Subject: Tracked rescue robot with flippers

Hello,

We equip a fire service's training ground and the service tunnels beside it. They need a tracked rescue robot with flippers that goes in ahead of the crew and finds people by picture, heat, sound and exhaled carbon dioxide. We expect to take five a year.

The tunnel doors limit it to 600 mm wide. The van's rack takes 1,150 mm of length with the flippers level, and 850 mm of height. On site the main camera must look from at least 1 m above the floor. Four people carry it over rubble, so please stay under 40 kg.

It has to climb and hold on 35° stairs with 200 mm risers, carry 2 kg of our equipment on deck, and do 0.45 m/s on the level. With that load aboard it should also be able to raise itself onto the tips of two flippers alone. One charge should last 45 minutes, and batteries must be changed on site within ten minutes with hand tools. Expect concrete dust, grit and damp ground, but no wading.

A stop button on the robot, or a lost link, must halt all motion and hold it, while radio and pictures stay on. The service's radio is fixed: an upright case 156 x 40 x 110 mm on two M3 screws 80 mm apart, 12 V, 6 W, with RJ45 sockets to IEC 60603-7.

We aim at about €35,000 each, without the radio. We understand that you have milling, turning, sheet metal, welding, printing, assembly and electrical benches, and regular suppliers for castings, forgings, mouldings, rubber, gears, heat treatment and coatings.

Could you send us a proposal?

Regards,
Project office

The designer's answer:

**What the stairs and doors ask**

I allow 34 kg for the robot and 2 kg for the load. On 35° that pulls back with 36 x 9.81 x sin 35° = 203 N. Risers of 200 mm put the stair noses 200 / sin 35° = 349 mm apart, so the tracks must span two pitches, 698 mm. The hardest case for the flippers is standing on two tips: 177 N on each.

**Four equal crawlers and no main track**

The usual layout has two long tracks with flippers beside them. At 600 mm wide, a 190 mm hull leaves 205 mm a side; two belts and their plates would share it, with under 100 mm for each belt. It also needs two belt lengths, and so two moulds.

I put two equal crawlers in line on each side, each swinging about its inboard wheel. Every belt can then be 140 mm wide, and one mould serves all 20 belts a year. The end axles stand 800 mm apart. The price is a middle without traction: the hull's floor is 50 mm up, and a stair nose can rise between the wheels.

**Driving the belts from inside**

A track motor in the hull would need a second shaft through the flipper's pivot. Instead it lies across the crawler between the wheels: 135 mm with its brake, in 139 mm between the side plates.

If four crawlers share the slope, each needs 203 x 0.088 / 4 = 4.5 N m; the 111:1 gear motor, rated at 6, gives 5.5 continuously through the chain. If only two carry it, they need 9 of the 10 N m peak. A quarter-inch chain on 14-tooth sprockets takes 10 / 0.0143 = 700 N at peak, of the 1,000 it bears. A bracket with its own bearing holds the motor shaft's end, so the gearhead doesn't carry that pull alone.

**A belt that does not stretch**

A plain rubber belt stretches under load and wants a sprung tensioner. I cure the rubber onto a band of 0.2 mm stainless spring steel, with slots that run on 24 studs. Bending round the 176 mm wheel costs the band 193,000 x 0.2 / 176 = 219 MPa. Its weld lies midway between two slots and is the place to watch.

A wheel cut from solid would start as an 8 kg billet, and 40 wheels a year are few for a casting pattern. So each is built up: a routed 7075 spider carries the studs, two rims of skimmed 6061 tube carry the band, and end rings on bought posts hold the rims. Windows in the rims let grit out.

**Turning a flipper round a hollow pivot**

An in-line gear motor fails on length: with its brake it is 125 mm long, and there are 91 mm from the hull's centre plane to the wall. It would also block the cable. An upright motor with a worm fits beside the pivot and leaves an 18 mm bore open. At 43% efficiency the 36:1 worm stage gives 1.6 x 36 x 0.43 = 25 N m continuously, which I rate at 24, and 3.5 x 36 x 0.43 = 54 N m at peak.

On four tips a flipper needs 88 N x 0.265 m, less about 5 N m for its own weight: 18 N m. On two tips it needs 42. A gear motor with a peak of 2.6 N m would give only 40; with 3.5 it still suffices if the worm's efficiency is only 34%. The track motors' gearhead bears 10 N m in the same 32 mm, and their motor is no longer than this one. That gearhead is 10 mm longer, and only 7.5 are free under the deck, but 28:1 needs a stage less than 111:1. So the 3.5 should take no more room; the maker has to confirm them for the short gearhead.

At 54 N m the worm pushes with 54 / 0.03613 = 1,495 N, which its own two bearings take, not the gearhead. A dry friction limiter set to 75 N m lets a flipper slip when the robot falls on it. Until then the worm pushes with up to 75 / 0.03613 = 2,076 N. A 6002 bearing is rated for 2,850 at rest, but across its shaft; along it, half is the usual limit, 1,425 N. Standing on two tips keeps within that, at 42 / 0.03613 = 1,162 N; the full peak and a hard fall don't. That stays open: angular contact bearings of the same size must replace the 6002s, with their rating checked for 2,076 N. Until then the worm's end play is measured again after such a fall. When the limiter has slipped, an encoder on the shaft still reads the true angle. The shaft runs in two bearings 55 mm apart. Plates join the inner bearing's bulkhead to the one opposite, so that the crawlers' side moments cross the hull instead of bending the walls.

**Flat plates for five hulls**

A welded hull would need its pivot bores machined after welding. Two laser-cut 4 mm walls, pocketed and bored on the router, screwed to twelve sawn bars and closed by folded 1.5 mm sheet, need no such step. This serves the price, as do turned housings, printed covers, and bought motors, drivers and worm wheels. The belt's mould is the main special tool.

**A metre up, and down again for the van**

A fixed post with its lens at 1 m breaks the 850 mm limit. Telescopic tubes would fit, but need a long-stroke drive. Four stages of flat 7075 links fold to 18° and rise to 62°, moved by one servo with a crank. The lens climbs from 723 to 1,113 mm; folded, the head's top is at 740 mm.

Near the bottom the head rises 0.86 m per radian of crank, so its 0.27 kg asks 2.3 N m. Links and the sliding foot add about 2, of the servo's 5 N m. A fixed slim mast carries the overview camera, heat sensor and lamp; its box holds the carbon dioxide sensor. The thermal camera sits in the nose, and the microphone on the radio.

**Power, stop and cables**

At 5.5 N m the track motors draw about 2.2 A each, 226 W together; electronics add some 25 W. Forty-five minutes take 188 Wh. One 130 Wh pack is too small, so there are two, 259 Wh in all.

The stop button and the link's watchdog open one contactor. It cuts every drive, and spring brakes close on tracks, flippers and main mast. Radio, computer and the masts' cameras are fed from ahead of it; the thermal camera has its own pack. Each track brake holds 0.1 x 111 = 11 N m. The flippers turn only ±90°, so plain cables pass through the pivots without slip rings.

The main camera's pan and tilt have no brakes. Camera and arm pull at them with at most 0.06 x 9.81 x 0.05 = 0.03 N m, so felt rings round each horn drag with 0.1 N m, of the servo's 1. At a friction of 0.3 that takes 0.1 / (0.3 x 0.0135) = 25 N on the felt; its 3 mm are as squeezed, so a thicker ring is picked at assembly until a spring balance shows the drag.

**Assembly and service**

Pivots and worm drives go onto the walls first, then bars, battery tray, pan and deck. Each crawler is built outward on its pivot flange; its motor is plugged in while the frame is open. For a belt change the outer plate comes off, the idler moves back 20 mm, and the motor stays in a collar on the inner plate. The packs slide out to the left, over the gap between the two crawlers, behind a cover with nine screws.

**Check against the brief**

- Width: met, 541 mm of 600, over the chain covers' screws.
- Length: met, 1,016 mm of 1,150.
- Folded height: met, 740 mm of 850. Camera height: met, 1,113 mm for the 1,000 asked.
- Mass: the parts add up to about 34 kg, as the sums above allow; under 40, to be weighed. Handles for the four who carry it have to be added.
- 2 kg on deck: the 3 mm plate on six posts carries it, on the strip beside the main mast. Loose, it would slide off on the stairs, so two straps pass through slots in the plate. Pulled to 30 N each, they press it down with 4 x 30 = 120 N, and a friction of 0.2 then holds 24 N, more than its whole weight of 20. The network lead would cross the strip, so it runs under the plate and comes up in front of the load. The place is 200 mm long but only 38 wide; whether that is wide enough is a question to the buyer, as the model has no wider one.
- 35° stairs: the brakes suffice even with two crawlers carrying, 11 N m against 9. The torque isn't shown for two: after the chain, 10 x 5.5 / 6 = 9.17 N m remain of the peak, briefly, against 8.93 before belt losses. These have to be measured; above 0.2 N m, a stronger track gearhead is needed. Grip (a friction of 0.7) and noses in the middle gap are to be tested.
- Speed: met, 57 rpm gives 0.53 m/s for the 0.45 asked.
- Standing on two tips: met in torque, as it needs 42 N m and the peak is 54, with a gearhead that bears 3.5 N m; its maker has to confirm that. With the hull level and those flippers straight down, only a diagonal pair can balance it, with the centre of mass within 41 mm of the line between the tips. That has to be worked out, then tested.
- 45 minutes: to be tested. The 188 Wh leaves out flippers, main mast and the current that holds the brakes off; 71 Wh remain for these and for ageing packs. Their sum has to be worked out first, and larger packs fitted if it is more. Ten-minute battery change: to be timed.
- Stop and hold, with radio on: provided for, by brakes on tracks, flippers and main mast and by felt rings on the camera's pan and tilt, which hold 0.1 N m against 0.03. A welded contactor would defeat the stop, so a second in series has to be added. To be tested.
- Radio: met, with room for 156 x 40 x 110 mm, two M3 screws 80 mm apart, 12 V fused at 1 A for its 0.5 A, and RJ45 plugs.
- Dust and damp: wheels and pivots have lip seals, but the hull has vents and a taped rear hood. The controller, computer and dimmer boards stand open above the deck and need closed cases, and the vents need filters; the model has neither yet. To be tested.
- Five a year: suits these processes.
- Price: not costed; the €35,000 has to be checked against suppliers' prices. The single belt mould, flat plates, built-up wheels and bought drives serve it.

Two more weak spots: the band's weld has little fatigue margin until a belt has been run, and the main mast's washers must be picked at assembly to keep play under 0.05 mm. If the weld parts on stairs, the robot can roll back onto the crew, so a belt must outlast three times its service life on the bench before delivery, as no two welds last equally long; if it fails, the band gets thinner and is run again.

design.py (build123d, millimetres) builds the pieces and their assembly, and ends with product, the parts list, where each made piece names the folder of its shop programs. Its other words: bodies: what moves as one, the first standing still; joins: how the copies of a body hold; joints: a tree, each at 0 in the pose drawn; loops: pins that close a linkage; couples: gears, screws, belts and cables; springs: their two ends; cables: drawn only; order: each copy with the way it comes from, and how far; show: about six seconds of the product at work; yearly: how many are made in a year; spec: the ratings, loads, sizes and flows of such a product; drives: what moves each axis; tools: tool points with their payload. Part 1 of 6:

FILE: design.py
import functools
import math
from collections import defaultdict

from build123d import *


# Crawler units and pivots have their own frame: x from the pivot to the idler, z along the pivot from the robot's centre plane.
PIVOT_X, AXLE_Z = 135, 108
CORNERS = [(1, -1), (-1, -1), (1, 1), (-1, 1)]  # rear left, front left, rear right, front right
FLIPPER_RANGE = 90

# Threads: pitch and clearance hole (ISO 273 medium)
PITCH = {3: 0.5, 4: 0.7, 5: 0.8, 6: 1.0, 8: 1.0, 12: 1.0}
CLEAR = {3: 3.4, 4: 4.5, 5: 5.5, 6: 6.6}
SUNK_HEAD = 2.24  # ISO 10642 head, in diameters
EDGE = 0.5  # lead-in chamfer
DOWEL, DOWEL_L, DOWEL_OUT = 3, 10, 4  # ISO 2338 m6, in reamed holes
DOWEL_SLOT = (DOWEL + 1, DOWEL + 0.02)  # for a dowel that only clocks what a pilot or another dowel centres

# Belt and wheels
WHEEL_R, WHEEL_W, TRACK_Z = 88, 120, 182
BELT_W, BELT_R, LIP_R, LIP_W = 140, 90.9, 85, 2.8
GUIDE_R, GUIDE_GAP, GUIDE_W, GUIDE_LEAD = 84, 0.4, 3, 1.2  # the ribs that hold the belt on the wheels
BAND_W = 112
BAND_T = 0.2  # full-hard precision strip, thin enough to bend round the wheels without tiring
STUDS, STUD_D, STUD_T, STUD_R, STUD_FILLET = 24, 5.2, 4, 87.3, 1.5  # half-round, on a circle of this radius
BAND_HOLES, STUD_HOLE, STUD_POCKET_R = 47, (10.4, 5.4), 90.1  # slots across the band: a stud bears on a straight edge
BAND_R = WHEEL_R + BAND_T / 2
STUD_PITCH = 2 * math.pi * BAND_R / STUDS
WHEEL_SPAN, BAND_L = (BAND_HOLES - STUDS) / 2 * STUD_PITCH, BAND_HOLES * STUD_PITCH
LUG_R, LUG_ROOT_R, LUG_W = AXLE_Z, 90.4, 138
LUG_REPEAT, FIRST_BLOCK, BLOCK_PITCH = 238, 94, 55
BLOCK_ROOT, BLOCK_TIP, NOTCH_W, NOTCH_DEPTH = 17, 7, 30, 7
FIN_GROUPS, FIN_PITCH, FIN_ROOT, FIN_TIP, FIN_BEND, FIN_END = (92, 148), 13, 3.4, 2.2, 3, 12
CLOSING_FINS = (40, 53, 66)  # the short length that closes the loop
# Wheels and frame are both aluminium: 30 K shift the band's path by 0.2 mm against the band, and the studs by 0.06 over a wrap, in 0.2 of play.
RING_R, RING_HOLES, RING_PCD, RING_SINK = 72, 24, 157, 5
RIM_T, RIM_FIT, RIM_WINDOW, RIM_WINDOWS, RIM_WINDOW_Z = 2, 0.1, 14, 30, (15, 31, 47)  # the windows are small enough for the band to bridge
RING_T, RING_STEP, WHEEL_POST_L, WHEEL_POST_SEAT = 2, 1, 55, 7.5
ARMS, HOOP_R, SPIDER_T, SPIDER_HUB_R, ARM_ROOT, ARM_TIP, ARM_PAD, ARM_FILLET = 6, 83, 10, 18, 6, 3.5, 11, 4
AXLE_D, AXLE_FIT, AXLE_FLANGE_D, AXLE_FLANGE_T, AXLE_PCD = 17, 0.03, 36, 5, 28
AXLE_END_D, AXLE_HOLLOW = 12, (7, 60)
KEY, KEY_L, KEY_DEPTH, KEY_BACK = 4, 10, 2.5, 1  # DIN 6885 A 4 x 4 x 10

# Bearings and seals: bore, outside, width. The wheels' 1201 are self-aligning, to 2.5 degrees.
B688, B1201, B6002, B6805, B6906 = (8, 16, 5), (12, 32, 10), (15, 32, 9), (25, 37, 7), (30, 47, 9)
WHEEL_SEAL, PIVOT_SEAL = (17, 32, 7), (35, 47, 7)
SEAT_FIT, JOURNAL_FIT = 0.02, 0.01  # N7, k5
SEAT_1201, SEAT_6805, SEAT_6906 = (size[1] - SEAT_FIT for size in (B1201, B6805, B6906))
SEAT_688 = B688[1] - SEAT_FIT / 2
SEAT_6002 = B6002[1] + SEAT_FIT  # H7: the worm slides in with its bearings
JOURNAL_1201, JOURNAL_6002, JOURNAL_6805, JOURNAL_6906 = (size[0] + JOURNAL_FIT for size in (B1201, B6002, B6805, B6906))

# Crawler frame: two ties and two webs make a braced box between the plates
INNER_Z, INNER_T, INNER_R = 104, 6, 60
INNER_FACE = INNER_Z + INNER_T
TIP_X, TIP_START, TIP_W = 358, 316, 32
OUTER_Z, OUTER_T, OUTER_R = 249, 3, 63
OUTER_FACE = OUTER_Z + OUTER_T
HUB_PCD = 28
HOUSING_D, HOUSING_BASE, HOUSING_BORE, RELIEF_D, DRIVE_PILOT, PILOT_L = 38, 8, 17, 26, 21, 2.8
HOUSING_PLUG_L = 4
FLANGED_BASE, FLANGED_T, FLANGED_HAUNCH, LEAD_D, LEAD_Z, LEAD_NOTCH = 16, 4, 4, 5, 7.5, (10, 13)
TIE_X, TIE_Y, TIE_T, TIE_EDGE, TIE_BAR, TIE_BRACE, TIE_DOWELS = (85, 165), 53, 6, 10, 8, 5, (97, 157.5)
TIE_L = OUTER_Z - INNER_FACE
WEB_X, WEB_BAR, WEB_PAD = (130, 150), 4, 12
RAIL_L, RAIL_W, RAIL_H, RAIL_Z, RAIL_RAMP, RAIL_SINK, RAIL_FOOT, RAIL_FOOT_WALL = 140, 10, 19.5, 50, 3, 6, 12, 1.5
RAIL_X, RAIL_UNDERCUT = 132.5, (15, 11)
# With the idler right back, under the rails' ends, the way round the studs is 1,053 long: the belt's guide ribs, 1,058 round, pass over them.
TENSION_TRAVEL, SLIDER, TENSION_LUG, LUG_SCREW_Y, TENSION_T = (-20, 2.5), (40, 32), (12, 28), 9, 8
TENSION_LUG_X = TIP_X - 8
LOCK_NUT_X, SPANNER_WINDOW, SLIDE_DEPTH, SLIDE_W = WHEEL_SPAN + SLIDER[0] / 2, (18, 26), 1, HOUSING_D + 0.1
CAM_D, CAM_FIT, CAM_T, CAM_BOSS, CAM_THROW, CAM_SLOT = 21, 0.08, 2, 10, TENSION_TRAVEL[1], (1.5, 1.2)
POCKET_R, SKIN = 5, 1.5
INNER_POCKETS = [[(45, 7), (96, 47), (169, 47), (220, 14)], [(184, 57), (314, 57), (348, 19), (303, 17), (290, 23), (235, 23)]]  # the upper halves
OUTER_POCKETS = [[(133, 47), (184, 47), (239, 15)], [(38, 47), (127, 47), (127, 26), (38, 26)]]  # the upper halves
INNER_ARCS, OUTER_ARCS = [(0, 42, 57, 60)], [(0, 26, 60, 65), (WHEEL_SPAN, 25, 60, -115)]  # pockets round an axle: its x, both radii, the angle of the first end

# Chain drive: 04CH (25H), on ISO 606 04C sprockets
CHAIN_PITCH, CHAIN_ROLLER, SPROCKET_TEETH, CHAIN_RUN, CHAIN_Z = 6.35, 3.3, 14, 17, 258.5
SPROCKET_R = CHAIN_PITCH / 2 / math.sin(math.pi / SPROCKET_TEETH)
SPROCKET_T, SPROCKET_HUB, SPROCKET_TOP, PINION_TOP, SET_SCREW_Z = 2.8, 19, 7.5, 11, 5
MOTOR_X, TAKE_UP = CHAIN_RUN * CHAIN_PITCH, (-0.5, 2)
MOUNT_T, MOUNT_R, MOUNT_W, MOUNT_CAM, MOUNT_CLAMPS, PINION_WINDOW = 4, 20, 26, -61, (-45.5, -77), 33  # x from the motor
BRACKET_W, BRACKET_L, BRACKET_STEP, BRACKET_LIP, BRACKET_SCREWS, BRACKET_DOWELS = 20, 28, 18, 1, (-27.5, 10), (-34, -21.5)
BRACKET_ARM = CHAIN_Z + SPROCKET_T / 2 + 0.8 - OUTER_Z
BRACKET_H = BRACKET_ARM + B688[2] + BRACKET_LIP
CASE_L, CASE_W, CASE_H, CASE_SCREWS = 106, 50, 17, (100, 43)
CASE_ROOM, CASE_ROOF, CASE_BAY, CASE_BAY_R = 37, 2, (88, 46), 8

# 32 mm gear motors, each with a power-off brake on its tail
MOTOR_D, MOTOR_PCD, MOTOR_BOSS, MOTOR_SHAFT_D, TRACK_SHAFT_L, FLIPPER_SHAFT_L = 32, 26, 20, 8, 21, 17
MOTOR_SHAFT_FIT, MOTOR_KEY, MOTOR_KEY_Z, MOTOR_KEY_DEPTH, HUB_KEY_DEPTH = 0.02, 3, (3, 15), 1.8, 1.4  # DIN 6885 3 x 3 x 12
MOTOR_SHAFT_IN, SHAFT_COLLAR = 12, (12, 3)  # the gearhead's bearing holds its shaft by this collar
TRACK_MOTOR_L, FLIPPER_MOTOR_L, MOTOR_CAN_L, BRAKE_D, BRAKE_L = 118, 108, 74, 22, 17
POWER_PLUG, SIGNAL_PLUG, PACK_PLUG, PLUG_NOSE, PLUG_BODY = (14, 9), (8, 5), (16, 8), 8, 12  # keyed; a motor lead's passes the hollow pivot
SOCKET_WALL, PLUG_GRIP = 1, 0.08
MOTOR_SOCKET_Y, TRACK_SOCKET_Z, FLIPPER_SOCKET_Z = 21.5, -30, -84
LEAD_TURN_X, TUNNEL, TUNNEL_WALL, COLLAR_H, COLLAR_PLAY, LEAD_GUARD_SCREWS, MOTOR_TIE_Z = 34, (32, 55), 1.8, 19, 0.4, [(98, -12), (81, 21)], 162  # the tunnel's ends lie along the lead, from its turn

# Flipper pivot
WALL_Y, WALL_T = 91, 4
WALL_FACE = WALL_Y + WALL_T
SHAFT_BORE, SHAFT_FIT, FLANGE_D, FLANGE_T, FLANGE_PCD, SPIGOT_D, SPIGOT_L = 18, 0.05, 74, 6, 60, 40, 8
PIVOT_BEARING_Z, BULKHEAD_Z, BULKHEAD_T, BULKHEAD_R, BULKHEAD_ARM = 78, 31, 10, 23, 9
BRIDGE_X, BRIDGE_T, BRIDGE_EDGE, BRIDGE_WINDOW = (-54, 0), 3, 6, 40  # the plates that tie a left bulkhead to the right one
PIVOT_HOUSING_D, PIVOT_FLANGE_D, PIVOT_FLANGE_T, PIVOT_PCD = 54, 75, 7, 65
KEYWAY_W, KEYWAY_DEPTH, KEYWAY_END, NUT_THREAD_END = 6, 3, 71, 48
MODULE, WORM_TEETH, WORM_D, WORM_L, WORM_NECK, BACKLASH = 2, 36, 24, 32, 18.4, 0.2
LEAD_ANGLE = math.degrees(math.asin(MODULE / WORM_D))
WORM_LEAD = math.pi * MODULE / math.cos(math.radians(LEAD_ANGLE))
GEAR_R = WORM_TEETH * MODULE / 2 / math.cos(math.radians(LEAD_ANGLE))
WORM_X, WORM_Z = GEAR_R + WORM_D / 2, (BULKHEAD_Z + WALL_Y) / 2
GEAR_W, GEAR_WEB, GEAR_RECESS = 12, 5, 57
# The limiter's linings run dry, each inside an O-ring: 2 faces x 0.35 x 5.15 kN x 20.8 mm = 75 N m, with the spring at half its travel (7.2 kN at three quarters).
# It is slipped until bedded in, and then set; standing on two flipper tips with the payload asks 42 N m.
CLUTCH_D, PRESSURE_T, SPRING_SEAT_T, THRUST_LAND = 56, 2.8, 4, (44, 0.5)
LINING, LINING_SEAL = (30.5, 51, 1.6), (51, 2)  # the O-ring is squeezed to the lining's thickness
SPRING, SPRING_H, NUT_D, NUT_T, TAB_WASHER = (31, 63, 2.5), 3.4, 45, 7, (38, 49, 1.25)  # DIN 2093 B 63, KM 6 and MB 6
ENCODER_D, ENCODER_W = 54, 7
BLOCK_W, BLOCK_START, BLOCK_TOP, BLOCK_SCREW = 38, 24, 45, (13, 28.5)
WORM_SHIM = (22, 31.9, 0.5)  # DIN 988 22 x 32, picked for under 0.05 of end play in the worm's bearings
BALL_6002 = 4.8  # the worm's thrust goes through these balls, drawn as one ring
BLOCK_L, BLOCK_FOOT = WALL_Y - BULKHEAD_Z, BLOCK_START + B6002[2] + WORM_SHIM[2]
BLOCK_BORE, BLOCK_ROOM, BLOCK_ROOM_Z, BLOCK_CORNER, BLOCK_WINDOW, BLOCK_RELIEF = 27, 33, 43, 5.5, (14, 56, 6, 3.5), (30, 3.5)
END_PLATE_T, END_PLATE_SCREWS, END_PLATE_CORNER, MOTOR_PILOT_D, MOTOR_PILOT_L, HEAD_ROOM = 3, (30, 27), 2, BLOCK_BORE - 0.03, 5, 7
WORM_TOP, WORM_SOCKET, WORM_HOLLOW, WORM_RELIEF = 45, 18, 11.5, (14.5, 1.5)
GUARD_R, GUARD_WALL, GUARD_Z, GUARD_BOSS_R, GUARD_BOSS_ANGLE = 40.5, 1.2, 52.5, 44.5, 50
READER_X, READER_PITCH, READER_H = 31.5, 16, 14

# Body, as (x, z)
DECK_Z, FLOOR_Z, NOSE_Z, NOSE_X, FRONT_X, REAR_X = 290, 50, 190, -235, -129, 273
PANEL_T, PANEL_W = 1.5, 2 * WALL_Y - 0.4
DECK_LINE = [(REAR_X, DECK_Z - 30), (REAR_X - 30, DECK_Z), (FRONT_X + 34, DECK_Z), (FRONT_X, DECK_Z - 34), (FRONT_X, NOSE_Z), (NOSE_X, NOSE_Z)]
PAN_LINE = [(NOSE_X, NOSE_Z - PANEL_T - 0.2), (NOSE_X, FLOOR_Z + 40), (NOSE_X + 40, FLOOR_Z), (REAR_X - 100, FLOOR_Z), (REAR_X, FLOOR_Z + 100), (REAR_X, 204)]
BAR, BAR_UPRIGHT_Y, BAR_LEVEL_Y = 10, 72, 50
INSET = PANEL_T + BAR / 2
NOSE_BARS = [(NOSE_X + INSET, NOSE_Z - INSET), (-145, NOSE_Z - INSET)]
FRONT_BAR = (FRONT_X + INSET, 233)
DECK_BARS = [(x, DECK_Z - INSET) for x in (-60, 70, 224)]
FLOOR_BARS = [(x, FLOOR_Z + INSET) for x in (-62, 62)]
SHELF_BARS = [(x, 195) for x in (113, REAR_X - INSET)]
TRAY_BARS = [(x, 170) for x, _ in FLOOR_BARS]
BARS = [*NOSE_BARS, FRONT_BAR, *DECK_BARS, *FLOOR_BARS, *SHELF_BARS, *TRAY_BARS]
WALL_POCKETS = [((-204, 128), (50, 92)), ((-94, 209), (44, 110)), ((88, 190), (34, 84)), ((190, 179), (134, 52)), ((4, 271), (112, 28)), ((212, 130), (48, 36)), ((215, 259), (52, 30)),
                ((91, 264), (52, 24)), ((246, 224), (44, 32)), ((185, 224), (32, 32)), ((-147, 165), (50, 22))]
HATCH, HATCH_Z = (110, 172), 158
COVER, COVER_Z, COVER_T = (146, 200), 160, 1
COVER_SCREWS = [*((x, 251) for x in (-65, -36, 0, 36, 65)), (-65, 205), (65, 205), (-18, 66), (18, 66)]  # a driver reaches each of them past the crawlers
VENTS, VENT = [(97, 246), (97, 238)], (24, 3.5)
BLANKING_SCREWS = [(-103, 268), (-102, 197), (-33, 265), (130, 224), (163, 231)]  # in spare holes of the left wall
JACK_AT, BUTTON_AT, EARTH_AT, CONVERTER_AT, CONVERTER_PITCH = (149, 234), (211, 232), (-85, 244), (152, 263), 52
REAR_COVER_X, REAR_COVER_T = 231, 1.2
REAR_COVER_ROWS = [(202, 311, 40), (258, 303, 4)]  # foot and top: height, how far back the crest stands, and half its width
SLOPE_AT, GROMMET_Y, STOP_Y, GROMMET_D = (REAR_X - 14, DECK_Z - 16), (-68, -30), 50, 20
DECK_GROMMET = (-10, 62)
MAIN_SWITCH_AT, MAIN_SWITCH_PITCH, SWITCH_NECK, SWITCH_STEM = (45, 174), 26, 20, (8, 14)
SWITCH_KEY = [(0, -5, 3, 12), (10, -5, 13, 12), (40, 2, 4, 6)]  # a flat wedge: along its stem, its lower and upper edge, its width

# Supply and drivers
# The packs lie on a tray, well off the belly, and slide out through the left hatch above the crawlers.
BATTERY, BATTERY_X, PAD_T, CRADLE, CRADLE_T = (49, 140, 58), 27, 3, (112, 150), 8
TRAY_Y, TRAY_T, TRAY_WINDOW, STRAP, STRAP_X, PACK_SOCKET_AT, PACK_SOCKET_SCREWS = (-89, 79), 2, (26, 110), (16, 1.2), 22, (38, -81), 25
TRAY_Z = TRAY_BARS[0][1] + BAR / 2
PACK_GEAR = {"Pack fuse": ((48.5, -44), (15, 28, 12)), "Pack diode": ((48.5, 14), (15, 44, 11))}  # under the tray, behind each socket
BATTERY_Z = TRAY_Z + TRAY_T + PAD_T
SHELF_POST_H, SHELF_POSTS, SHELF, SHELF_T = 20, (96, 144), (110, 154), 3
SHELF_Z = FLOOR_Z + PANEL_T + SHELF_POST_H
DRIVER, DRIVER_AT, DRIVER_SCREWS, DRIVER_TOP = (50, 60, 3), (29, 34), [(-20, -25), (20, 25)], 18
DRIVER_SOCKETS = {"track": (-22, POWER_PLUG), "flipper": (-10, POWER_PLUG), "supply": (2, POWER_PLUG), "encoder": (12, SIGNAL_PLUG), "bus in": (19, SIGNAL_PLUG), "bus out": (26, SIGNAL_PLUG)}  # along y
SWITCH_SHELF_Z = SHELF_BARS[0][1] + BAR / 2
SWITCH_SHELF_X, SWITCH_SHELF_W = (107, 271), 160
SWITCHGEAR = {"Terminal block": ((145, 0), (14, 84, 18)), "Contactor": ((190, 0), (34, 40, 34)), "Fuse holder": ((238, -28), (22, 50, 18)),
              "Servo converter": ((174, 55), (36, 28, 16)), "Brake resistor": ((172, -55), (17, 28, 15)), "Branch fuses": ((211, -51), (16, 36, 16))}
EAR, EAR_T = 5, 3  # from a unit's end to its screw, and the thickness of its foot

# Equipment plate
POST_H, PLATE_T, PLATE_X, PLATE_W, PLATE_NOSE = 12, 3, (-76, 246), 176, (-166, 6)
PLATE_Z = DECK_Z + POST_H + PLATE_T
LOAD_SLOTS, LOAD_SLOT_W = [(56, 48), (173, 48)], 3  # a strap runs from each slot round the plate's edge
PLATE_WINDOWS = [((3, 66), (86, 30)), ((125, 66), (70, 30)), ((-3, -42), (76, 44)), ((208, 24), (44, 84)), ((158, -52), (112, 34)), ((78, -42), (20, 44)), ((-3, 5), (76, 26)), ((124, 10), (76, 16))]
STACK_AT, STACK, STACK_T, STACK_GAP, STACK_SPACERS = (-3, -42), (136, 92), 3, 45, (122, 78)
BOARD, BOARD_T, BOARD_HOLES, BOARD_POSTS = (104, 72), 1.6, (94, 62), (10, 15)
BOARD_Z = PLATE_Z + STACK_T + BOARD_POSTS[0]
SOCKETS = {"mast": -35, "drivers": -21, "stop": -7, "gas": 28}  # along the board's far edge
INLET_Y, LINK_AT = 4, (-34, -12)
STACK_TOP = PLATE_Z + 2 * STACK_T + STACK_GAP
DOME_AT, DOME, DOME_WALL, DOME_SCREWS, DOME_EAR = (5, -10), (74, 52, 28), 3, 84, 4
COMPASS_SCREWS, COMPASS_FOOT = 50, 5.6
RADIO_AT, RADIO, RADIO_FOOT, RADIO_SCREWS = (164, -52), (156, 40, 110), 8, (80, -27)
RADIO_PORTS, AERIAL_Z, AERIAL_L, AERIAL_RISE, AERIAL_KNEE = (84, 59, 37), 100, 100, 20, 30
PORT, AERIAL_THREAD = (12, 8.4, 11.8), 6.35  # RJ45, IEC 60603-7; RP-SMA, 1/4-36
NETWORK_JACK, NETWORK_X = (16, 21, 13.5), 36  # RJ45, at the computer's far edge
RADIO_LAMP_X, RADIO_LAMPS, RADIO_NOTCH, RADIO_LABEL, RADIO_CLIP = -71, (18, 32, 46, 60, 74, 88), ((-51, 98), (5, 12)), ((-38, 28), (19, 16)), (20, 10, 1)
MICROPHONE_AT, MICROPHONE_TILT, MICROPHONE_BOOT, PREAMPLIFIER, PREAMPLIFIER_AT = (17, 44), 15, 42, (18, 14, 26), (-11, 18)
SERVER_AT, SERVER, SERVER_SCREWS, SERVER_SEAM_Z = (124, -14), (86, 26, 140), 60, 122

# Front sensor
SENSOR_X, SENSOR_WALL, SENSOR_FLOOR, SENSOR_SHIFT = -207, 2.4, 3, -7
# From the top of the neck to the rim: height, front, back, half width, corner
SENSOR_ROWS = [(42, -24, 22, 38, 11), (48, -25, 23, 38, 11), (54, -30, 25, 40, 12), (60, -36, 29, 45, 14), (66, -40, 34, 50, 16), (72, -42, 38, 54, 18),
               (78, -42, 41, 57, 19), (84, -42, 43, 59, 20), (90, -42, 44, 61, 20), (96, -42, 44, 62, 20), (102, -42, 42, 62, 20), (108, -41, 37, 62, 20)]
SENSOR_NECK, SENSOR_H = SENSOR_ROWS[0][0], SENSOR_ROWS[-1][0]
SENSOR_SEAMS, SENSOR_SEAM, SENSOR_RIDGE_X, SENSOR_PLINTH, SENSOR_WINDOW, SENSOR_WINDOW_Z = (-26, 14), (1.2, 0.6), 9, (30, 60, 24), (60, 28), 42
LATCH_AT, LATCH, LATCH_RECESS, LATCH_H, LATCH_DEPTH = (-25, 75), (20, 22), (28, 30), 1.5, 1
SENSOR_SCREWS, THERMAL_Z, THERMAL, THERMAL_SCREWS, LENS_HOLE, SENSOR_FRONT, BEZEL = 56, 84, (46, 32, 36), 36, 24, -44, (54, 40, 12)
SENSOR_MOUTH, MOUTH_CORNER, FOAM_PLUG, FOAM_LEAD_AT, FOAM_LEAD_HOLE = (56, 114), 16, 5, (-19, -46), 8
FOAM = (68, 130, 62)
PACK, PACK_CORNER, PACK_AT, PACK_TILT, PACK_BED = (28, 92, 36), 9, (7, 10), 8, 7  # the bed's depth under the pack's middle
PACK_TAPE, TAPE_T, SENSOR_SWITCH, SENSOR_SWITCH_AT = (56, 18, 4), 0.5, (20, 14, 16), (-4, -52)  # the tape's width, height and crown

# Slim mast
BOX_AT, BOX, BOX_WALL, BOX_TOP, BOX_SCREWS, BOX_SLOT_Z, BOX_SLOT = (-122, 44), (74, 64, 119), 1.8, 4, (62, 52), 80, (3.5, 5, 26)
BOX_PANEL_AT, BOX_PANEL = (2, 68), (28, 28, 0.6)
DIMMER_POSTS, DIMMER_POST_H, DIMMER_AT, DIMMER = [(-30, -17), (-18, -17)], 30, (-27, -22), (28, 18)
RODS, ROD_D, ROD_L, UPPER_ROD_D, UPPER_ROD_L, CAP_T, CAP_R = [(-19, 0), (5, -14), (5, 14)], 7, 86, 9, 110, 4, 6
ROD_STUD = (4, 16)  # DIN 976, between the two sections of a rod
ROD_WRAP_Z, ROD_WRAP_W, ROD_TIE_Z, ROD_LEAD, ROD_PLUG, ROD_PLUG_Z = 88, 44, 53, 2.5, (6, 9, 24), (9, 147)  # heights over the box
NECK_AT, NECK, NECK_L = (5, 0), 14, 42
# The head's brackets are lengths of channel and angle: along x, across, high
PROFILE_T, CLEVIS, CAMERA_ANGLE, LAMP_ANGLE, LAMP_Z, LAMP_SCREW_Z = 2, (20, 20, 25), (20, 22, 30), (20, 14, 15), 23, 14
CLEVIS_BACK, HEAT_SENSOR, OVERVIEW, OVERVIEW_LENS, OVERVIEW_LENS_Z, OVERVIEW_SCREWS, LAMP, LAMP_X = 13, (15, 14, 15), (19, 22, 27), 10, 21, [(-6, -11), (6, -11)], (11, 12, 18), -13

# Scissor mast, as (x, z); front links, back links and the stand lie in three layers
FOOT, HALF_LINK, LINK_W, LINK_T, LINK_ANGLE, STAGES = (10, 412), 85, 15, 3, 52, 4
LINK_RANGE = (18, 62)
# Wide washers take each joint's side moment: they are picked for under 0.05 of end play, which lets a link cock by 0.2 degrees.
MAST_Y, WASHER_T, WASHER_D, SLEEVE_L, SLEEVE_D, PIN_PLAY, SLOT_PLAY = 10, 1, 14, 4, 8, 0.04, 0.2
LAYER = LINK_T + WASHER_T
SET_BACK = WASHER_T  # coupler and head bar stand a second washer off the back links, whose cable ties pass them as the mast folds
PIN_D, FOOT_PIN_D, SHORT_PIN, MIDDLE_PIN, LONG_PIN, FOOT_PAD_D, FOOT_SPACER_L = 5, 6, 5, 6, 10, 24, 4
# The sliding foot runs on acetal, along a strip of the stand that is masked from the paint. A wave washer presses it with 30 N, and 3.5 more for each 0.1 that the stack grows:
# it drags with 12 N, of the 57 that the servo gives there. The pad's rim stops the washer 0.2 further on.
WAVE_WASHER, WAVE_H, WAVES, WAVE_BORE, WAVE_RECESS, LARGE_WASHER = (17.8, 21.6, 0.3), 1.2, 3, 22, 1, (6.4, 25, 1.5)  # free height 2.06
FOOT_PAD_T = LONG_PIN + PIN_PLAY - LAYER - WAVE_H - LARGE_WASHER[2]
CABLE_TIE, TIE_LOCK = (2.5, 1), (5, 4.7, 3.6)
WIRE_LOOP, LOWEST_LOOP = 19, 11  # the wires arch over each pin; the lowest loop sinks behind the video server
STEP_X, STEP_Z = HALF_LINK * math.cos(math.radians(LINK_ANGLE)), HALF_LINK * math.sin(math.radians(LINK_ANGLE))
SLOT = [2 * HALF_LINK * math.cos(math.radians(a)) + over for a, over in zip(LINK_RANGE[::-1], (-2, 2))]
CRANK_AT, CRANK, COUPLER, CRANK_HUB = (-50, 412), 65, 112, 34
STAND_Y, STAND_X, STAND_FOOT, STAND_SCREWS = MAST_Y + 2 * LAYER, (-72, 192), 28, (-15, 80, 170)
STAND_LEG, STAND_RAILS, STAND_POST = 26, (19, 15), 18
HORN_D, HORN_PCD, HORN_HOLE, LEAD_BORE = 22, 14, 24, 6
DRAG_RING = (HORN_HOLE, 30, LINK_T)  # felt, as squeezed: it holds pan and tilt with 0.1 N m when their servos are off
MAST_SERVO = dict(size=(61, 40, 36), end=15, horn=LAYER, holes=[(-27, -15), (-27, 15), (-41, -15), (-41, 15)], base_holes=[], horn_holes=4, hollow=False, brake=(24, 14))
HEAD_SERVO = dict(size=(48, 32, 30), end=13, horn=6, holes=[(-28, -11), (-28, 11)], base_holes=[(-30, 10), (-16, 10)], horn_holes=2, hollow=True, brake=None)
HEAD_Z = FOOT[1] + 2 * STAGES * STEP_Z
HEAD_BAR_H, HEAD_BAR_W, HEAD_SHELF_X, HEAD_SHELF_W, PAN_AT = 20, 18, (30, 62), 22, (72, 4)  # the head's weight stands over the links
YOKE_Y, YOKE_W, TILT_Z, CAMERA, CAMERA_X, CAMERA_SCREWS = 17, 32, 45, (36, 30, 30), -32, 16


def crank_angle(link_angle):
    """The crank's angle from level at which the scissor links stand at link_angle."""
    dx = FOOT[0] + HALF_LINK * math.cos(math.radians(link_angle)) - CRANK_AT[0]
    dz = FOOT[1] + HALF_LINK * math.sin(math.radians(link_angle)) - CRANK_AT[1]
    far = math.hypot(dx, dz)
    return math.degrees(math.atan2(dz, dx) + math.acos((CRANK**2 + far**2 - COUPLER**2) / (2 * CRANK * far)))


# ---------------------------------------------------------------- features that many pieces share
UP, DOWN = (Align.CENTER, Align.CENTER, Align.MIN), (Align.CENTER, Align.CENTER, Align.MAX)
POINT = math.tan(math.radians(31))  # a 118 degree drill's point, per mm of radius


def polar(r, angle):
    return r * math.cos(math.radians(angle)), r * math.sin(math.radians(angle))


def bolt_circle(d, count, start=0, x=0):
    return [(x + u, v) for u, v in (polar(d / 2, start + k * 360 / count) for k in range(count))]


def grid(size, at=(0, 0)):
    return [(at[0] + a * size[0] / 2, at[1] + b * size[1] / 2) for a in (-1, 1) for b in (-1, 1)]


def pair(pitch, at=(0, 0), across=False):
    return [(at[0], at[1] + s * pitch / 2) if across else (at[0] + s * pitch / 2, at[1]) for s in (-1, 1)]


def flipped(points):
    return [(x, -y) for x, y in points]


def level(points, z):
    return [(x, y, z) for x, y in points]


def drilled(d, points, depth, along=(0, 0, -1), **more):
    return [dict(at=list(p), along=list(along), d=d, depth=depth, **more) for p in points]


def tapped(m, points, depth, along=(0, 0, -1), through=True):
    thread = depth + 2 * PITCH[m] + 0.2 if through else depth
    return drilled(round(m - PITCH[m], 1), points, round(thread + 1.5 * PITCH[m] + 0.5, 1), along, tap=m, tap_depth=round(thread, 1), pitch=PITCH[m])


def countersunk(m, points, depth):
    return drilled(CLEAR[m], points, depth + 2, countersink=round(SUNK_HEAD * m, 2))


def reamed(d, points, depth, along=(0, 0, -1)):
    return drilled(d - 0.2, points, depth + 3, along, ream=d)


def dowelled(points, depth, along=(0, 0, -1)):
    return drilled(DOWEL - 0.2, points, depth + 2, along, ream=DOWEL)


def half_section(points):
    with BuildSketch(Plane.XZ) as section:
        Polygon(*points, align=None)
    return section.sketch


def drill(holes):
    """Drilled, reamed, tapped and countersunk holes; threads stand at their major diameter."""
    tools = []
    for hole in holes:
        r, depth = hole.get("ream", hole["d"]) / 2, hole["depth"]
        wall = [(r, 0)]
        if "tap" in hole:
            wall = [(hole["tap"] / 2, 0), (hole["tap"] / 2, hole["tap_depth"]), (r, hole["tap_depth"])]
        if "countersink" in hole:
            wall = [(hole["countersink"] / 2, 0), (r, hole["countersink"] / 2 - r)]
        outline = [(0, -0.5), (wall[0][0], -0.5), *wall, (r, depth), (0, depth + r * POINT)]
        tool = Solid.revolve(Face(Wire.make_polygon([(x, 0, z) for x, z in outline])), 360, Axis.Z)
        tools.append(Plane(hole["at"], z_dir=hole["along"]) * tool)
    add(tools, mode=Mode.SUBTRACT)


def circles(points, d):
    with Locations(*points):
        Circle(d / 2, mode=Mode.SUBTRACT)


def pocket_outlines(places, z):
    with BuildSketch(Plane.XY.offset(z)) as outlines:
        for at, size in places:
            with Locations(at):
                RectangleRounded(*size, POCKET_R)
    return outlines.sketch


def plate_pockets(halves, arcs, z):
    """The pockets of a crawler's plate: one on its centre line, a pair beside it, and arcs round the axles."""
    middle, side = halves
    with BuildSketch(Plane.XY.offset(z)) as outlines:
        for corners in (flipped(middle) + middle[::-1], side[::-1], flipped(side)):
            Polygon(*corners, align=None)
        fillet(outlines.vertices(), POCKET_R)
        for x, inner, outer, start in arcs:
            SlotArc(CenterArc((x, 0), (inner + outer) / 2, start, -2 * start % 360), outer - inner)
    return outlines.sketch


def slide(travel, d, at=(0, 0), mode=Mode.SUBTRACT):
    """The slot along x in which something of diameter d moves through travel."""
    with Locations((at[0] + sum(travel) / 2, at[1])):
        SlotCenterToCenter(travel[1] - travel[0], d, mode=mode)


def bend_radius(t):
    return t if t < 3 else t + 1


def bent_strip(line, t, plane):
    """The section of a sheet that lies to the left of line."""
    points = [Vector(p) for p in line]
    ways = [(b - a).normalized() for a, b in zip(points, points[1:])]
    lefts = [Vector(-w.Y, w.X) for w in ways]
    mitres = [lefts[0], *((a + b) / (1 + a.dot(b)) for a, b in zip(lefts, lefts[1:])), lefts[-1]]
    backs = [p + m * t for p, m in zip(points, mitres)]
    with BuildSketch(plane) as strip:
        Polygon(*[(p.X, p.Y) for p in points + backs[::-1]], align=None)
        for k in range(1, len(points) - 1):
            outside, inside = (points[k], backs[k]) if ways[k - 1].cross(ways[k]).Z > 0 else (backs[k], points[k])
            fillet(strip.vertices().sort_by_distance(inside)[0], bend_radius(t))
            fillet(strip.vertices().sort_by_distance(outside)[0], bend_radius(t) + t)
    return strip.sketch


def pierce(plane, points, d, depth):
    """Plain holes through one face of a bent sheet; plane lies on that face."""
    with Locations(*[plane.location * Pos(p) for p in points]):
        Cylinder(d / 2, 2 * depth + 0.2, mode=Mode.SUBTRACT)


# ---------------------------------------------------------------- crawler unit
def belt_place(s):
    """The point s along the belt from the top of the drive wheel: x runs with the belt, z points out of it, from the line of the axles."""
    s, half = s % BAND_L, BAND_L / 2
    side, s = (1, s) if s < half else (-1, s - half)
    turn = max(s - WHEEL_SPAN, 0) / BAND_R
    x = WHEEL_SPAN / 2 + side * (min(s, WHEEL_SPAN) - WHEEL_SPAN / 2)
    return Plane((x, 0, 0), x_dir=(side * math.cos(turn), -side * math.sin(turn), 0), z_dir=(side * math.sin(turn), side * math.cos(turn), 0)).location


STUD_PLACES = [k * STUD_PITCH for k in range(BAND_HOLES)]
BLOCKS = [FIRST_BLOCK + k * LUG_REPEAT + second for k in range(5) for second in (0, BLOCK_PITCH)]
FINS = [(FIRST_BLOCK + k * LUG_REPEAT + start + n * FIN_PITCH, hand) for k in range(4) for start, hand in zip(FIN_GROUPS, (1, -1)) for n in range(4)] + [(s, 1) for s in CLOSING_FINS]


def oblong(r, plane=Plane.XY):
    with BuildSketch(plane) as outline:
        with Locations((WHEEL_SPAN / 2, 0)):
            SlotCenterToCenter(WHEEL_SPAN, 2 * r)
    return outline.sketch


@functools.cache
def fin_lug(hand):
    inner = LUG_W / 2 - FIN_END
    line = [(-1, -LUG_W / 2), (-1, -inner), (1, -inner / 2), (-1, 0), (1, inner / 2), (-1, inner), (-1, LUG_W / 2)]
    with BuildPart() as fin:
        for (a, start), (b, stop) in zip(line, line[1:]):
            with BuildSketch(Plane.XZ.offset(-start)) as section:
                with Locations((hand * a * FIN_BEND, 0)):
                    Polygon((-FIN_ROOT / 2, LUG_ROOT_R), (FIN_ROOT / 2, LUG_ROOT_R), (FIN_TIP / 2, LUG_R), (-FIN_TIP / 2, LUG_R), align=None)
            run = Vector(hand * (b - a) * FIN_BEND, stop - start)
            extrude(amount=run.length, dir=run.normalized())
    return fin.part


@functools.cache
def block_lug():
    root = LUG_ROOT_R - 0.3
    with BuildPart() as block:
        with BuildSketch(Plane.XZ):
            Polygon((-BLOCK_ROOT / 2, root), (BLOCK_ROOT / 2, root), (BLOCK_TIP / 2, LUG_R), (-BLOCK_TIP / 2, LUG_R), align=None)
        extrude(amount=LUG_W / 2, both=True)
        with BuildSketch(Plane.YZ):
            Polygon((-NOTCH_W / 2, LUG_R - NOTCH_DEPTH), (NOTCH_W / 2, LUG_R - NOTCH_DEPTH), (NOTCH_W / 2 + NOTCH_DEPTH, LUG_R), (-NOTCH_W / 2 - NOTCH_DEPTH, LUG_R), align=None)
        extrude(amount=BLOCK_ROOT, both=True, mode=Mode.SUBTRACT)
    return block.part


def belt_lugs():
    return [(s, belt_place(s) * block_lug()) for s in BLOCKS] + [(s, belt_place(s) * fin_lug(hand)) for s, hand in FINS]


@functools.cache
def stud_hole(depth):
    """A slot through the band, and the pocket behind it in the rubber."""
    with BuildPart() as hole:
        with BuildSketch(Plane.XY.offset(STUD_POCKET_R)):
            SlotOverall(*STUD_HOLE, rotation=90)
        extrude(amount=-depth)
    return hole.part


def belt_guides():
    """A rib beside each face of the wheels; its sloping flank leads the belt back before a stud can miss its hole."""
    root, depth = WHEEL_W / 2 + GUIDE_GAP, WHEEL_R - GUIDE_R
    with BuildPart() as ribs:
        extrude(oblong(WHEEL_R + 1, Plane.XY.offset(root)), GUIDE_W)
        extrude(oblong(GUIDE_R, Plane.XY.offset(root)), GUIDE_W, mode=Mode.SUBTRACT)
        extrude(oblong(WHEEL_R, Plane.XY.offset(root)), GUIDE_LEAD, taper=math.degrees(math.atan2(depth, GUIDE_LEAD)), mode=Mode.SUBTRACT)
        mirror(about=Plane.XY)
    return ribs.part


def make_belt():
    """It is cured on its band as it stands on the wheels, not flat and length by length"""
    with BuildPart() as belt:
        extrude(oblong(BELT_R), BELT_W / 2, both=True)
        extrude(oblong(LIP_R), BELT_W / 2, both=True, mode=Mode.SUBTRACT)
        extrude(oblong(WHEEL_R), BELT_W / 2 - LIP_W, both=True, mode=Mode.SUBTRACT)
        extrude(oblong(WHEEL_R + BAND_T), BAND_W / 2, both=True, mode=Mode.SUBTRACT)
        add(belt_guides())
        add([lug for _, lug in belt_lugs()])
        add([belt_place(s) * stud_hole(5) for s in STUD_PLACES], mode=Mode.SUBTRACT)
    return belt.part


def make_band():
    """Flat strip welded into a loop: it bends round the wheels elastically, and has no set."""
    with BuildPart() as band:
        extrude(oblong(WHEEL_R + BAND_T), BAND_W / 2, both=True)
        extrude(oblong(WHEEL_R), BAND_W / 2, both=True, mode=Mode.SUBTRACT)
        add([belt_place(s) * stud_hole(5) for s in STUD_PLACES], mode=Mode.SUBTRACT)
    return band.part


# A wheel is three discs and two rims: posts tie an end ring to each side of the spider, and each ring holds a rim on the spider's hoop.
# The spider alone drives the band; the rims only carry it. 630 N on a wheel's edge pull the posts on that side with 280 N.
WHEEL_SCREWS, WHEEL_DOWEL, WHEEL_POSTS = bolt_circle(AXLE_PCD, 4, 45), (AXLE_PCD / 2, 0), bolt_circle(RING_PCD, ARMS // 2)
AXLE_SEAT, POST_SEAT, RING_SEAT = -SPIDER_T / 2, WHEEL_W / 2 - RING_T - WHEEL_POST_L, WHEEL_W / 2 - RING_T
RIM_R = WHEEL_R - RIM_T
SPIDER_R, RING_SEAT_R = RIM_R - RIM_FIT / 2, RIM_R + RING_STEP
SPIDER_HOLES = [hole for s in (-1, 1) for hole in tapped(3, [(s * x, y, s * POST_SEAT) for x, y in WHEEL_POSTS], POST_SEAT + SPIDER_T / 2, (0, 0, -s))]


def stud_outline(grow=0):
    with BuildSketch() as outline:
        Circle(SPIDER_R + grow)
        with PolarLocations(STUD_R, STUDS):
            Circle(STUD_D / 2 + grow)
        fillet(outline.vertices().filter_by(lambda v: math.hypot(v.X, v.Y) < STUD_R + grow), STUD_FILLET)
    return outline.sketch


def spider_windows(inset=0):
    arm = [(RING_PCD / 2, ARM_TIP / 2 + inset), (SPIDER_HUB_R - 2, ARM_ROOT / 2 + inset)]
    with BuildSketch() as windows:
        Circle(HOOP_R - inset)
        Circle(SPIDER_HUB_R + inset, mode=Mode.SUBTRACT)
        with PolarLocations(0, ARMS):
            Polygon(*flipped(arm)[::-1], *arm, align=None, mode=Mode.SUBTRACT)
        with PolarLocations(RING_PCD / 2, ARMS):
            Circle(ARM_PAD / 2 + inset, mode=Mode.SUBTRACT)
        fillet(windows.vertices(), ARM_FILLET - inset)
    return windows.sketch

def make_wheel_spider():
    """The wheel's middle disc, with the studs on its hoop. Its arms stand on edge against side loads; a long key reaches the pivot's screws between them."""
    with BuildPart() as spider:
        with BuildSketch():
            Circle(SPIDER_R)
        extrude(amount=SPIDER_T / 2, both=True)
        extrude(stud_outline(), STUD_T / 2, both=True)
        extrude(spider_windows(), SPIDER_T, both=True, mode=Mode.SUBTRACT)
        Hole(AXLE_D / 2)
        with Locations(*WHEEL_SCREWS):
            Hole(CLEAR[4] / 2)
        with BuildSketch(Plane.XY.offset(AXLE_SEAT)):
            with Locations(WHEEL_DOWEL):
                SlotOverall(*DOWEL_SLOT)
        extrude(amount=DOWEL_OUT + 1, mode=Mode.SUBTRACT)
        with Locations(WHEEL_DOWEL):
            Hole((DOWEL - 0.2) / 2)
        with Locations(*[Plane(hole["at"], z_dir=hole["along"]) for hole in SPIDER_HOLES]):
            Cylinder(WHEEL_POST_SEAT / 2, SPIDER_T, align=DOWN, mode=Mode.SUBTRACT)
        drill(SPIDER_HOLES)
    return spider.part


RIM_PROFILE = [(WHEEL_R - 0.3, STUD_T / 2), (WHEEL_R, STUD_T / 2 + 0.3), (WHEEL_R, WHEEL_W / 2 - 0.3), (WHEEL_R - 0.3, WHEEL_W / 2), (RING_SEAT_R + 0.3, WHEEL_W / 2), (RING_SEAT_R, WHEEL_W / 2 - 0.3),
               (RING_SEAT_R, RING_SEAT), (RIM_R, RING_SEAT), (RIM_R, STUD_T / 2 + 0.3), (RIM_R + 0.3, STUD_T / 2)]
RIM_HOLES = [hole for row, z in enumerate(RIM_WINDOW_Z) for x, y in bolt_circle(2, RIM_WINDOWS, (row + 0.5) * 180 / RIM_WINDOWS)
             for hole in drilled(RIM_WINDOW, [(WHEEL_R * x, WHEEL_R * y, z)], 2 * RIM_T, (-x, -y, 0))]


def make_wheel_rim():
    """A length of tube; grit falls out through its windows."""
    with BuildPart() as rim:
        revolve(half_section(RIM_PROFILE), Axis.Z)
        drill(RIM_HOLES)
    return rim.part


RING_DRAINS = [at for at in bolt_circle(RING_PCD, RING_HOLES) if min(math.dist(at, post) for post in WHEEL_POSTS) > 1]
END_RING_HOLES = countersunk(3, level(WHEEL_POSTS, RING_T), RING_T) + drilled(CLEAR[3], level(RING_DRAINS, RING_T), RING_T + 2, countersink=RING_SINK)


def make_end_ring():
    """It lies in the rim's mouth, and keeps it round."""
    with BuildPart() as end:
        with BuildSketch():
            Circle(RING_SEAT_R - RIM_FIT / 2)
            Circle(RING_R, mode=Mode.SUBTRACT)
        extrude(amount=RING_T)
        chamfer(end.edges().group_by(Axis.Z)[-1].sort_by(SortBy.RADIUS)[0], EDGE)
        drill(END_RING_HOLES)
    return end.part


AXLE_HOLES = tapped(4, level(WHEEL_SCREWS, AXLE_SEAT), AXLE_FLANGE_T) + dowelled([(*WHEEL_DOWEL, AXLE_SEAT)], AXLE_FLANGE_T)
AXLE_END = CHAIN_Z + SPROCKET_TOP - TRACK_Z
KEY_SEAT = Plane((KEY_DEPTH - AXLE_END_D / 2, 0, AXLE_END - KEY_BACK - KEY_L / 2), x_dir=(0, 0, 1), z_dir=(-1, 0, 0))


def axle_profile(start, out, driven):
    """From the inner bearing's far face to the outer one's; the seals run up ramps behind the bearing shoulders."""
    journal, body, flange, seat = JOURNAL_1201 / 2, (AXLE_D - AXLE_FIT) / 2, AXLE_FLANGE_D / 2, (AXLE_END_D - AXLE_FIT) / 2
    start, out, back = start - TRACK_Z, out - TRACK_Z, AXLE_SEAT - AXLE_FLANGE_T
    near, far = start + B1201[2], out - B1201[2]
    end = [(journal, out), (seat, out + EDGE), (seat, AXLE_END - EDGE), (seat - EDGE, AXLE_END), (0, AXLE_END)] if driven else [(journal, out - EDGE), (journal - EDGE, out), (0, out)]
    return [(0, start), (journal - EDGE, start), (journal, start + EDGE), (journal, near), (body - 0.7, near), (body, near + 1.5), (body, back), (flange - EDGE, back),
            (flange, back + EDGE), (flange, AXLE_SEAT - EDGE), (flange - EDGE, AXLE_SEAT), (body, AXLE_SEAT), (body, far - 1.5), (body - 0.7, far), (journal, far), *end]


IDLER_BASES = INNER_FACE - SLIDE_DEPTH, OUTER_Z + SLIDE_DEPTH
IDLER_AXLE_PROFILE = axle_profile(IDLER_BASES[0] + HOUSING_BASE, IDLER_BASES[1] - HOUSING_BASE, False)
DRIVE_AXLE_PROFILE = axle_profile(INNER_FACE + FLANGED_BASE, OUTER_Z - HOUSING_BASE, True)


def hollow_end(z, along):
    return drilled(AXLE_HOLLOW[0], [(0, 0, z)], AXLE_HOLLOW[1], (0, 0, along))


def make_idler_axle():
    with BuildPart() as axle:
        revolve(half_section(IDLER_AXLE_PROFILE), Axis.Z)
        drill(AXLE_HOLES + hollow_end(IDLER_AXLE_PROFILE[0][1], 1) + hollow_end(IDLER_AXLE_PROFILE[-1][1], -1))
    return axle.part


def make_drive_axle():
    with BuildPart() as axle:
        revolve(half_section(DRIVE_AXLE_PROFILE), Axis.Z)
        drill(AXLE_HOLES + hollow_end(DRIVE_AXLE_PROFILE[0][1], 1))
        with BuildSketch(KEY_SEAT):
            SlotOverall(KEY_L, KEY)
        extrude(amount=KEY, mode=Mode.SUBTRACT)
    return axle.part


def wheel_seats(base):
    """One bore for seal and bearing, from the housing's mouth down to the relief under the inner ring."""
    seat, top = SEAT_1201 / 2, base + B1201[2] + WHEEL_SEAL[2] + 1
    return [(HOUSING_D / 2, top - EDGE), (HOUSING_D / 2 - EDGE, top), (seat + EDGE, top), (seat, top - EDGE), (seat, base), (RELIEF_D / 2, base), (RELIEF_D / 2, base - 1)]


# Every housing is open at the back, where a sleeve presses the bearing's inner ring onto its axle.
HUB_SCREWS, PILOT_R = bolt_circle(HUB_PCD, 6), (DRIVE_PILOT - 0.05) / 2
HOUSING_HOLES = tapped(3, level(HUB_SCREWS, 0), HOUSING_BASE, (0, 0, 1))
HOUSING_BODY = [(HOUSING_D / 2 - EDGE, 0), (HOUSING_D / 2, EDGE), *wheel_seats(HOUSING_BASE), (HOUSING_BORE / 2, HOUSING_BASE - 1)]
IDLER_BACK = [(HOUSING_BORE / 2, CAM_T + 0.1), (CAM_D / 2, CAM_T + 0.1), (CAM_D / 2, 0.3), (CAM_D / 2 + 0.3, 0)]
DRIVE_BACK = [(HOUSING_BORE / 2, -PILOT_L), (PILOT_R - EDGE, -PILOT_L), (PILOT_R, EDGE - PILOT_L), (PILOT_R, 0)]


def wheel_housing(back):
    with BuildPart() as housing:
        revolve(half_section(HOUSING_BODY + back), Axis.Z)
        drill(HOUSING_HOLES)
    return housing.part


def make_idler_housing():
    return wheel_housing(IDLER_BACK)


def make_drive_housing():
    return wheel_housing(DRIVE_BACK)


def make_setting_cam():
    """The disc turns in what is to be shifted, the boss in a cross slot of the outer plate; a screwdriver sets it before the screws are tightened."""
    with BuildPart() as cam:
        Cylinder((CAM_D - CAM_FIT) / 2, CAM_T, align=DOWN)
        with Locations((0, CAM_THROW, 0)):
            Cylinder(CAM_BOSS / 2, CAM_T, align=UP)
        with Locations((0, CAM_THROW, CAM_T)):
            Box(CAM_SLOT[0], CAM_BOSS + 1, CAM_SLOT[1], align=DOWN, mode=Mode.SUBTRACT)
    return cam.part


FLANGE_SCREWS = bolt_circle(FLANGE_PCD, 6, 30)
REGISTER = SPIGOT_L - INNER_T + 0.3
FLANGED_PROFILE = [(SPIGOT_D / 2 + EDGE, 0), (FLANGE_D / 2 - EDGE, 0), (FLANGE_D / 2, EDGE), (FLANGE_D / 2, FLANGED_T - EDGE), (FLANGE_D / 2 - EDGE, FLANGED_T), (HOUSING_D / 2 + FLANGED_HAUNCH, FLANGED_T),
                   (HOUSING_D / 2, FLANGED_T + FLANGED_HAUNCH), *wheel_seats(FLANGED_BASE)[:-1], (RELIEF_D / 2, REGISTER), (SPIGOT_D / 2, REGISTER), (SPIGOT_D / 2, EDGE)]
FLANGED_HOLES = drilled(CLEAR[6], level(FLANGE_SCREWS, FLANGED_T), FLANGED_T + 2)


def make_flanged_housing():
    with BuildPart() as housing:
        revolve(half_section(FLANGED_PROFILE), Axis.Z)
        drill(FLANGED_HOLES)
        Box(FLANGE_D, *LEAD_NOTCH, align=(Align.MIN, Align.CENTER, Align.MIN), mode=Mode.SUBTRACT)  # the motor's lead is laid in, with its plugs on
    return housing.part


TIE_SCREW_X = (TIE_X[0], sum(WEB_X) / 2, TIE_X[1])
TIE_SCREWS, TIE_PINS = [(x, side * TIE_Y) for x in TIE_SCREW_X for side in (-1, 1)], [(x, TIE_Y) for x in TIE_DOWELS]
SLIDER_SCREWS, SPARE_HUB_HOLES = [HUB_SCREWS[k] for k in (1, 2, 4, 5)], HUB_SCREWS[::3]
LUG_SCREWS = pair(2 * LUG_SCREW_Y, (TENSION_LUG_X, 0), across=True)
INNER_HOLES = tapped(3, level(LUG_SCREWS, INNER_T), INNER_T) + drilled(CLEAR[3], level(TIE_SCREWS + LEAD_GUARD_SCREWS, INNER_T), INNER_T + 2)
INNER_BORES = [((0, 0), SPIGOT_D)]
IDLER_AT, CAM_TRAVEL = (WHEEL_SPAN, 0), (-CAM_THROW, CAM_THROW)


def idler_way(travel, z):
    """The shallow way in which an idler housing slides."""
    with BuildSketch(Plane.XY.offset(z)) as way:
        slide(travel, SLIDE_W, IDLER_AT, Mode.ADD)
    return way.sketch


def make_inner_plate():
    with BuildPart() as plate:
        with BuildSketch() as outline:
            with BuildLine():
                Polyline((0, -INNER_R), (TIP_START, -INNER_R), (TIP_X, -TIP_W / 2), (TIP_X, TIP_W / 2), (TIP_START, INNER_R), (0, INNER_R))
                ThreePointArc((0, INNER_R), (-INNER_R, 0), (0, -INNER_R))
            make_face()
            fillet(outline.vertices().filter_by(lambda v: v.X > 1), 4)
            circles([(0, 0)], SPIGOT_D)
            circles(FLANGE_SCREWS, CLEAR[6])
            circles(TIE_PINS[:1], DOWEL)
            with Locations(TIE_PINS[1]):
                SlotOverall(*DOWEL_SLOT, mode=Mode.SUBTRACT)
            for x, y in SLIDER_SCREWS[::3]:  # one slot for each pair of screws
                slide((TENSION_TRAVEL[0] - x, TENSION_TRAVEL[1] + x), CLEAR[4], (WHEEL_SPAN, y))
            with Locations((LOCK_NUT_X + 5, 0)):
                RectangleRounded(*SPANNER_WINDOW, 2, mode=Mode.SUBTRACT)
        extrude(amount=INNER_T)
        extrude(plate_pockets(INNER_POCKETS, INNER_ARCS, SKIN), INNER_T, mode=Mode.SUBTRACT)
        extrude(idler_way(TENSION_TRAVEL, INNER_T), -SLIDE_DEPTH, mode=Mode.SUBTRACT)
        drill(INNER_HOLES)
    return plate.part


CASE_HOLES = grid(CASE_SCREWS, (CASE_SCREWS[0] / 2, 0))
MOTOR_SCREWS = bolt_circle(MOTOR_PCD, 4, 45)
IDLER_SCREWS = bolt_circle(HUB_PCD, 6, x=WHEEL_SPAN)
CLAMP_SCREWS = [(MOTOR_X + x, 0) for x in MOUNT_CLAMPS]
OUTER_HOLES = tapped(3, level(CASE_HOLES, OUTER_T), OUTER_T) + countersunk(3, level(TIE_SCREWS, OUTER_T), OUTER_T)
OUTER_BORES = [((0, 0), DRIVE_PILOT)]


def make_outer_plate():
    with BuildPart() as plate:
        with BuildSketch():
            add(oblong(OUTER_R))
            circles([(0, 0)], DRIVE_PILOT)
            circles(HUB_SCREWS, CLEAR[3])
            circles(TIE_PINS[:1], DOWEL)
            with Locations(TIE_PINS[1]):
                SlotOverall(*DOWEL_SLOT, mode=Mode.SUBTRACT)
            for at in IDLER_SCREWS:
                slide(CAM_TRAVEL, CLEAR[3], at)
            with Locations(*[(x, CAM_THROW / 2) for x in (WHEEL_SPAN, MOTOR_X + MOUNT_CAM)]):
                SlotCenterToCenter(CAM_THROW, CAM_BOSS + 0.2, rotation=90, mode=Mode.SUBTRACT)
            for at in CLAMP_SCREWS:
                slide(TAKE_UP, CLEAR[4], at)
            slide(TAKE_UP, PINION_WINDOW, (MOTOR_X, 0))
            slide((TAKE_UP[0] - BRACKET_L, 0), BRACKET_W + 0.2, (MOTOR_X, 0))  # it guides the pinion bracket, and takes the motor's torque
        extrude(amount=OUTER_T)
        extrude(plate_pockets(OUTER_POCKETS, OUTER_ARCS, 0), OUTER_T - SKIN, mode=Mode.SUBTRACT)
        extrude(idler_way(CAM_TRAVEL, 0), SLIDE_DEPTH, mode=Mode.SUBTRACT)
        drill(OUTER_HOLES)
    return plate.part


TIE_RAILS = [(x, TRACK_Z + s * RAIL_Z - INNER_FACE) for x in TIE_X for s in (-1, 1)]
WEB_SCREW_Z = (TIE_EDGE / 2, TIE_L - TIE_EDGE / 2)
TIE_WEBS = [(x, z) for x in WEB_X for z in WEB_SCREW_Z]
TIE_HOLES = [*tapped(3, level(TIE_RAILS, TIE_T), TIE_T), *drilled(CLEAR[3], level(TIE_WEBS, TIE_T), TIE_T + 2),
             *(hole for y, s in ((0, 1), (TIE_L, -1)) for hole in tapped(3, [(x, y, TIE_T / 2) for x in TIE_SCREW_X], TIE_EDGE, (0, s, 0)) + dowelled([(x, y, TIE_T / 2) for x in TIE_DOWELS], TIE_EDGE, (0, s, 0)))]


def brace(start, end, width):
    run = Vector(end) - Vector(start)
    with Locations(Vector(start) + run / 2):
        Rectangle(run.length, width, rotation=math.degrees(math.atan2(run.Y, run.X)))


def make_cross_tie(stock=0):
    """A frame with a diagonal; x runs along the crawler, y across it."""
    span = TIE_X[1] - TIE_X[0]
    with BuildPart() as tie:
        with BuildSketch() as outline:
            with Locations((sum(TIE_X) / 2, TIE_L / 2)):
                Rectangle(span + TIE_BAR, TIE_L + 2 * stock)
                Rectangle(span - TIE_BAR, TIE_L - 2 * TIE_EDGE, mode=Mode.SUBTRACT)
            brace((TIE_X[0], WEB_SCREW_Z[0]), (TIE_X[1], WEB_SCREW_Z[1]), TIE_BRACE)
            fillet([v for window in outline.face().inner_wires() for v in window.vertices() if min(e.length for e in window.edges() if e.distance_to(v) < 1e-6) > 10], 2)
        extrude(amount=TIE_T)
        drill(TIE_HOLES)
    return tie.part


WEB_HALF = TIE_Y - TIE_T / 2
WEB_HOLES = [hole for s in (-1, 1) for hole in tapped(3, [(s * WEB_HALF, z, TIE_T / 2) for z in WEB_SCREW_Z], 7.5, (-s, 0, 0), False)]


def make_cross_web():
    """A cross between the ties, which keeps the outer plate from sinking against the inner; x runs from tie to tie."""
    reach = WEB_HALF - WEB_PAD / 2
    with BuildPart() as web:
        with BuildSketch():
            with Locations(*[(s * reach, z) for s in (-1, 1) for z in WEB_SCREW_Z]):
                Rectangle(WEB_PAD, TIE_EDGE - 1)
            for s in (-1, 1):
                brace((-s * reach, WEB_SCREW_Z[0]), (s * reach, WEB_SCREW_Z[1]), WEB_BAR)
        extrude(amount=TIE_T)
        drill(WEB_HOLES)
    return web.part


RAIL_FOOT_HOLES = drilled(CLEAR[3], [(0, RAIL_FOOT / 2, RAIL_W / 2)], RAIL_FOOT + 2, (0, -1, 0))


def make_rail_foot():
    with BuildPart() as foot:
        with BuildSketch():
            Rectangle(RAIL_FOOT, RAIL_FOOT)
            Rectangle(RAIL_FOOT - 2 * RAIL_FOOT_WALL, RAIL_FOOT - 2 * RAIL_FOOT_WALL, mode=Mode.SUBTRACT)
        extrude(amount=RAIL_W)
        drill(RAIL_FOOT_HOLES)
    return foot.part


RAIL_SCREWS = [(x - RAIL_X, 0) for x in TIE_X]
RAIL_HOLES = drilled(CLEAR[3], [(x, RAIL_H, RAIL_W / 2) for x, _ in RAIL_SCREWS], RAIL_H + 2, (0, -1, 0))
RAIL_COUNTERBORE = 6.2
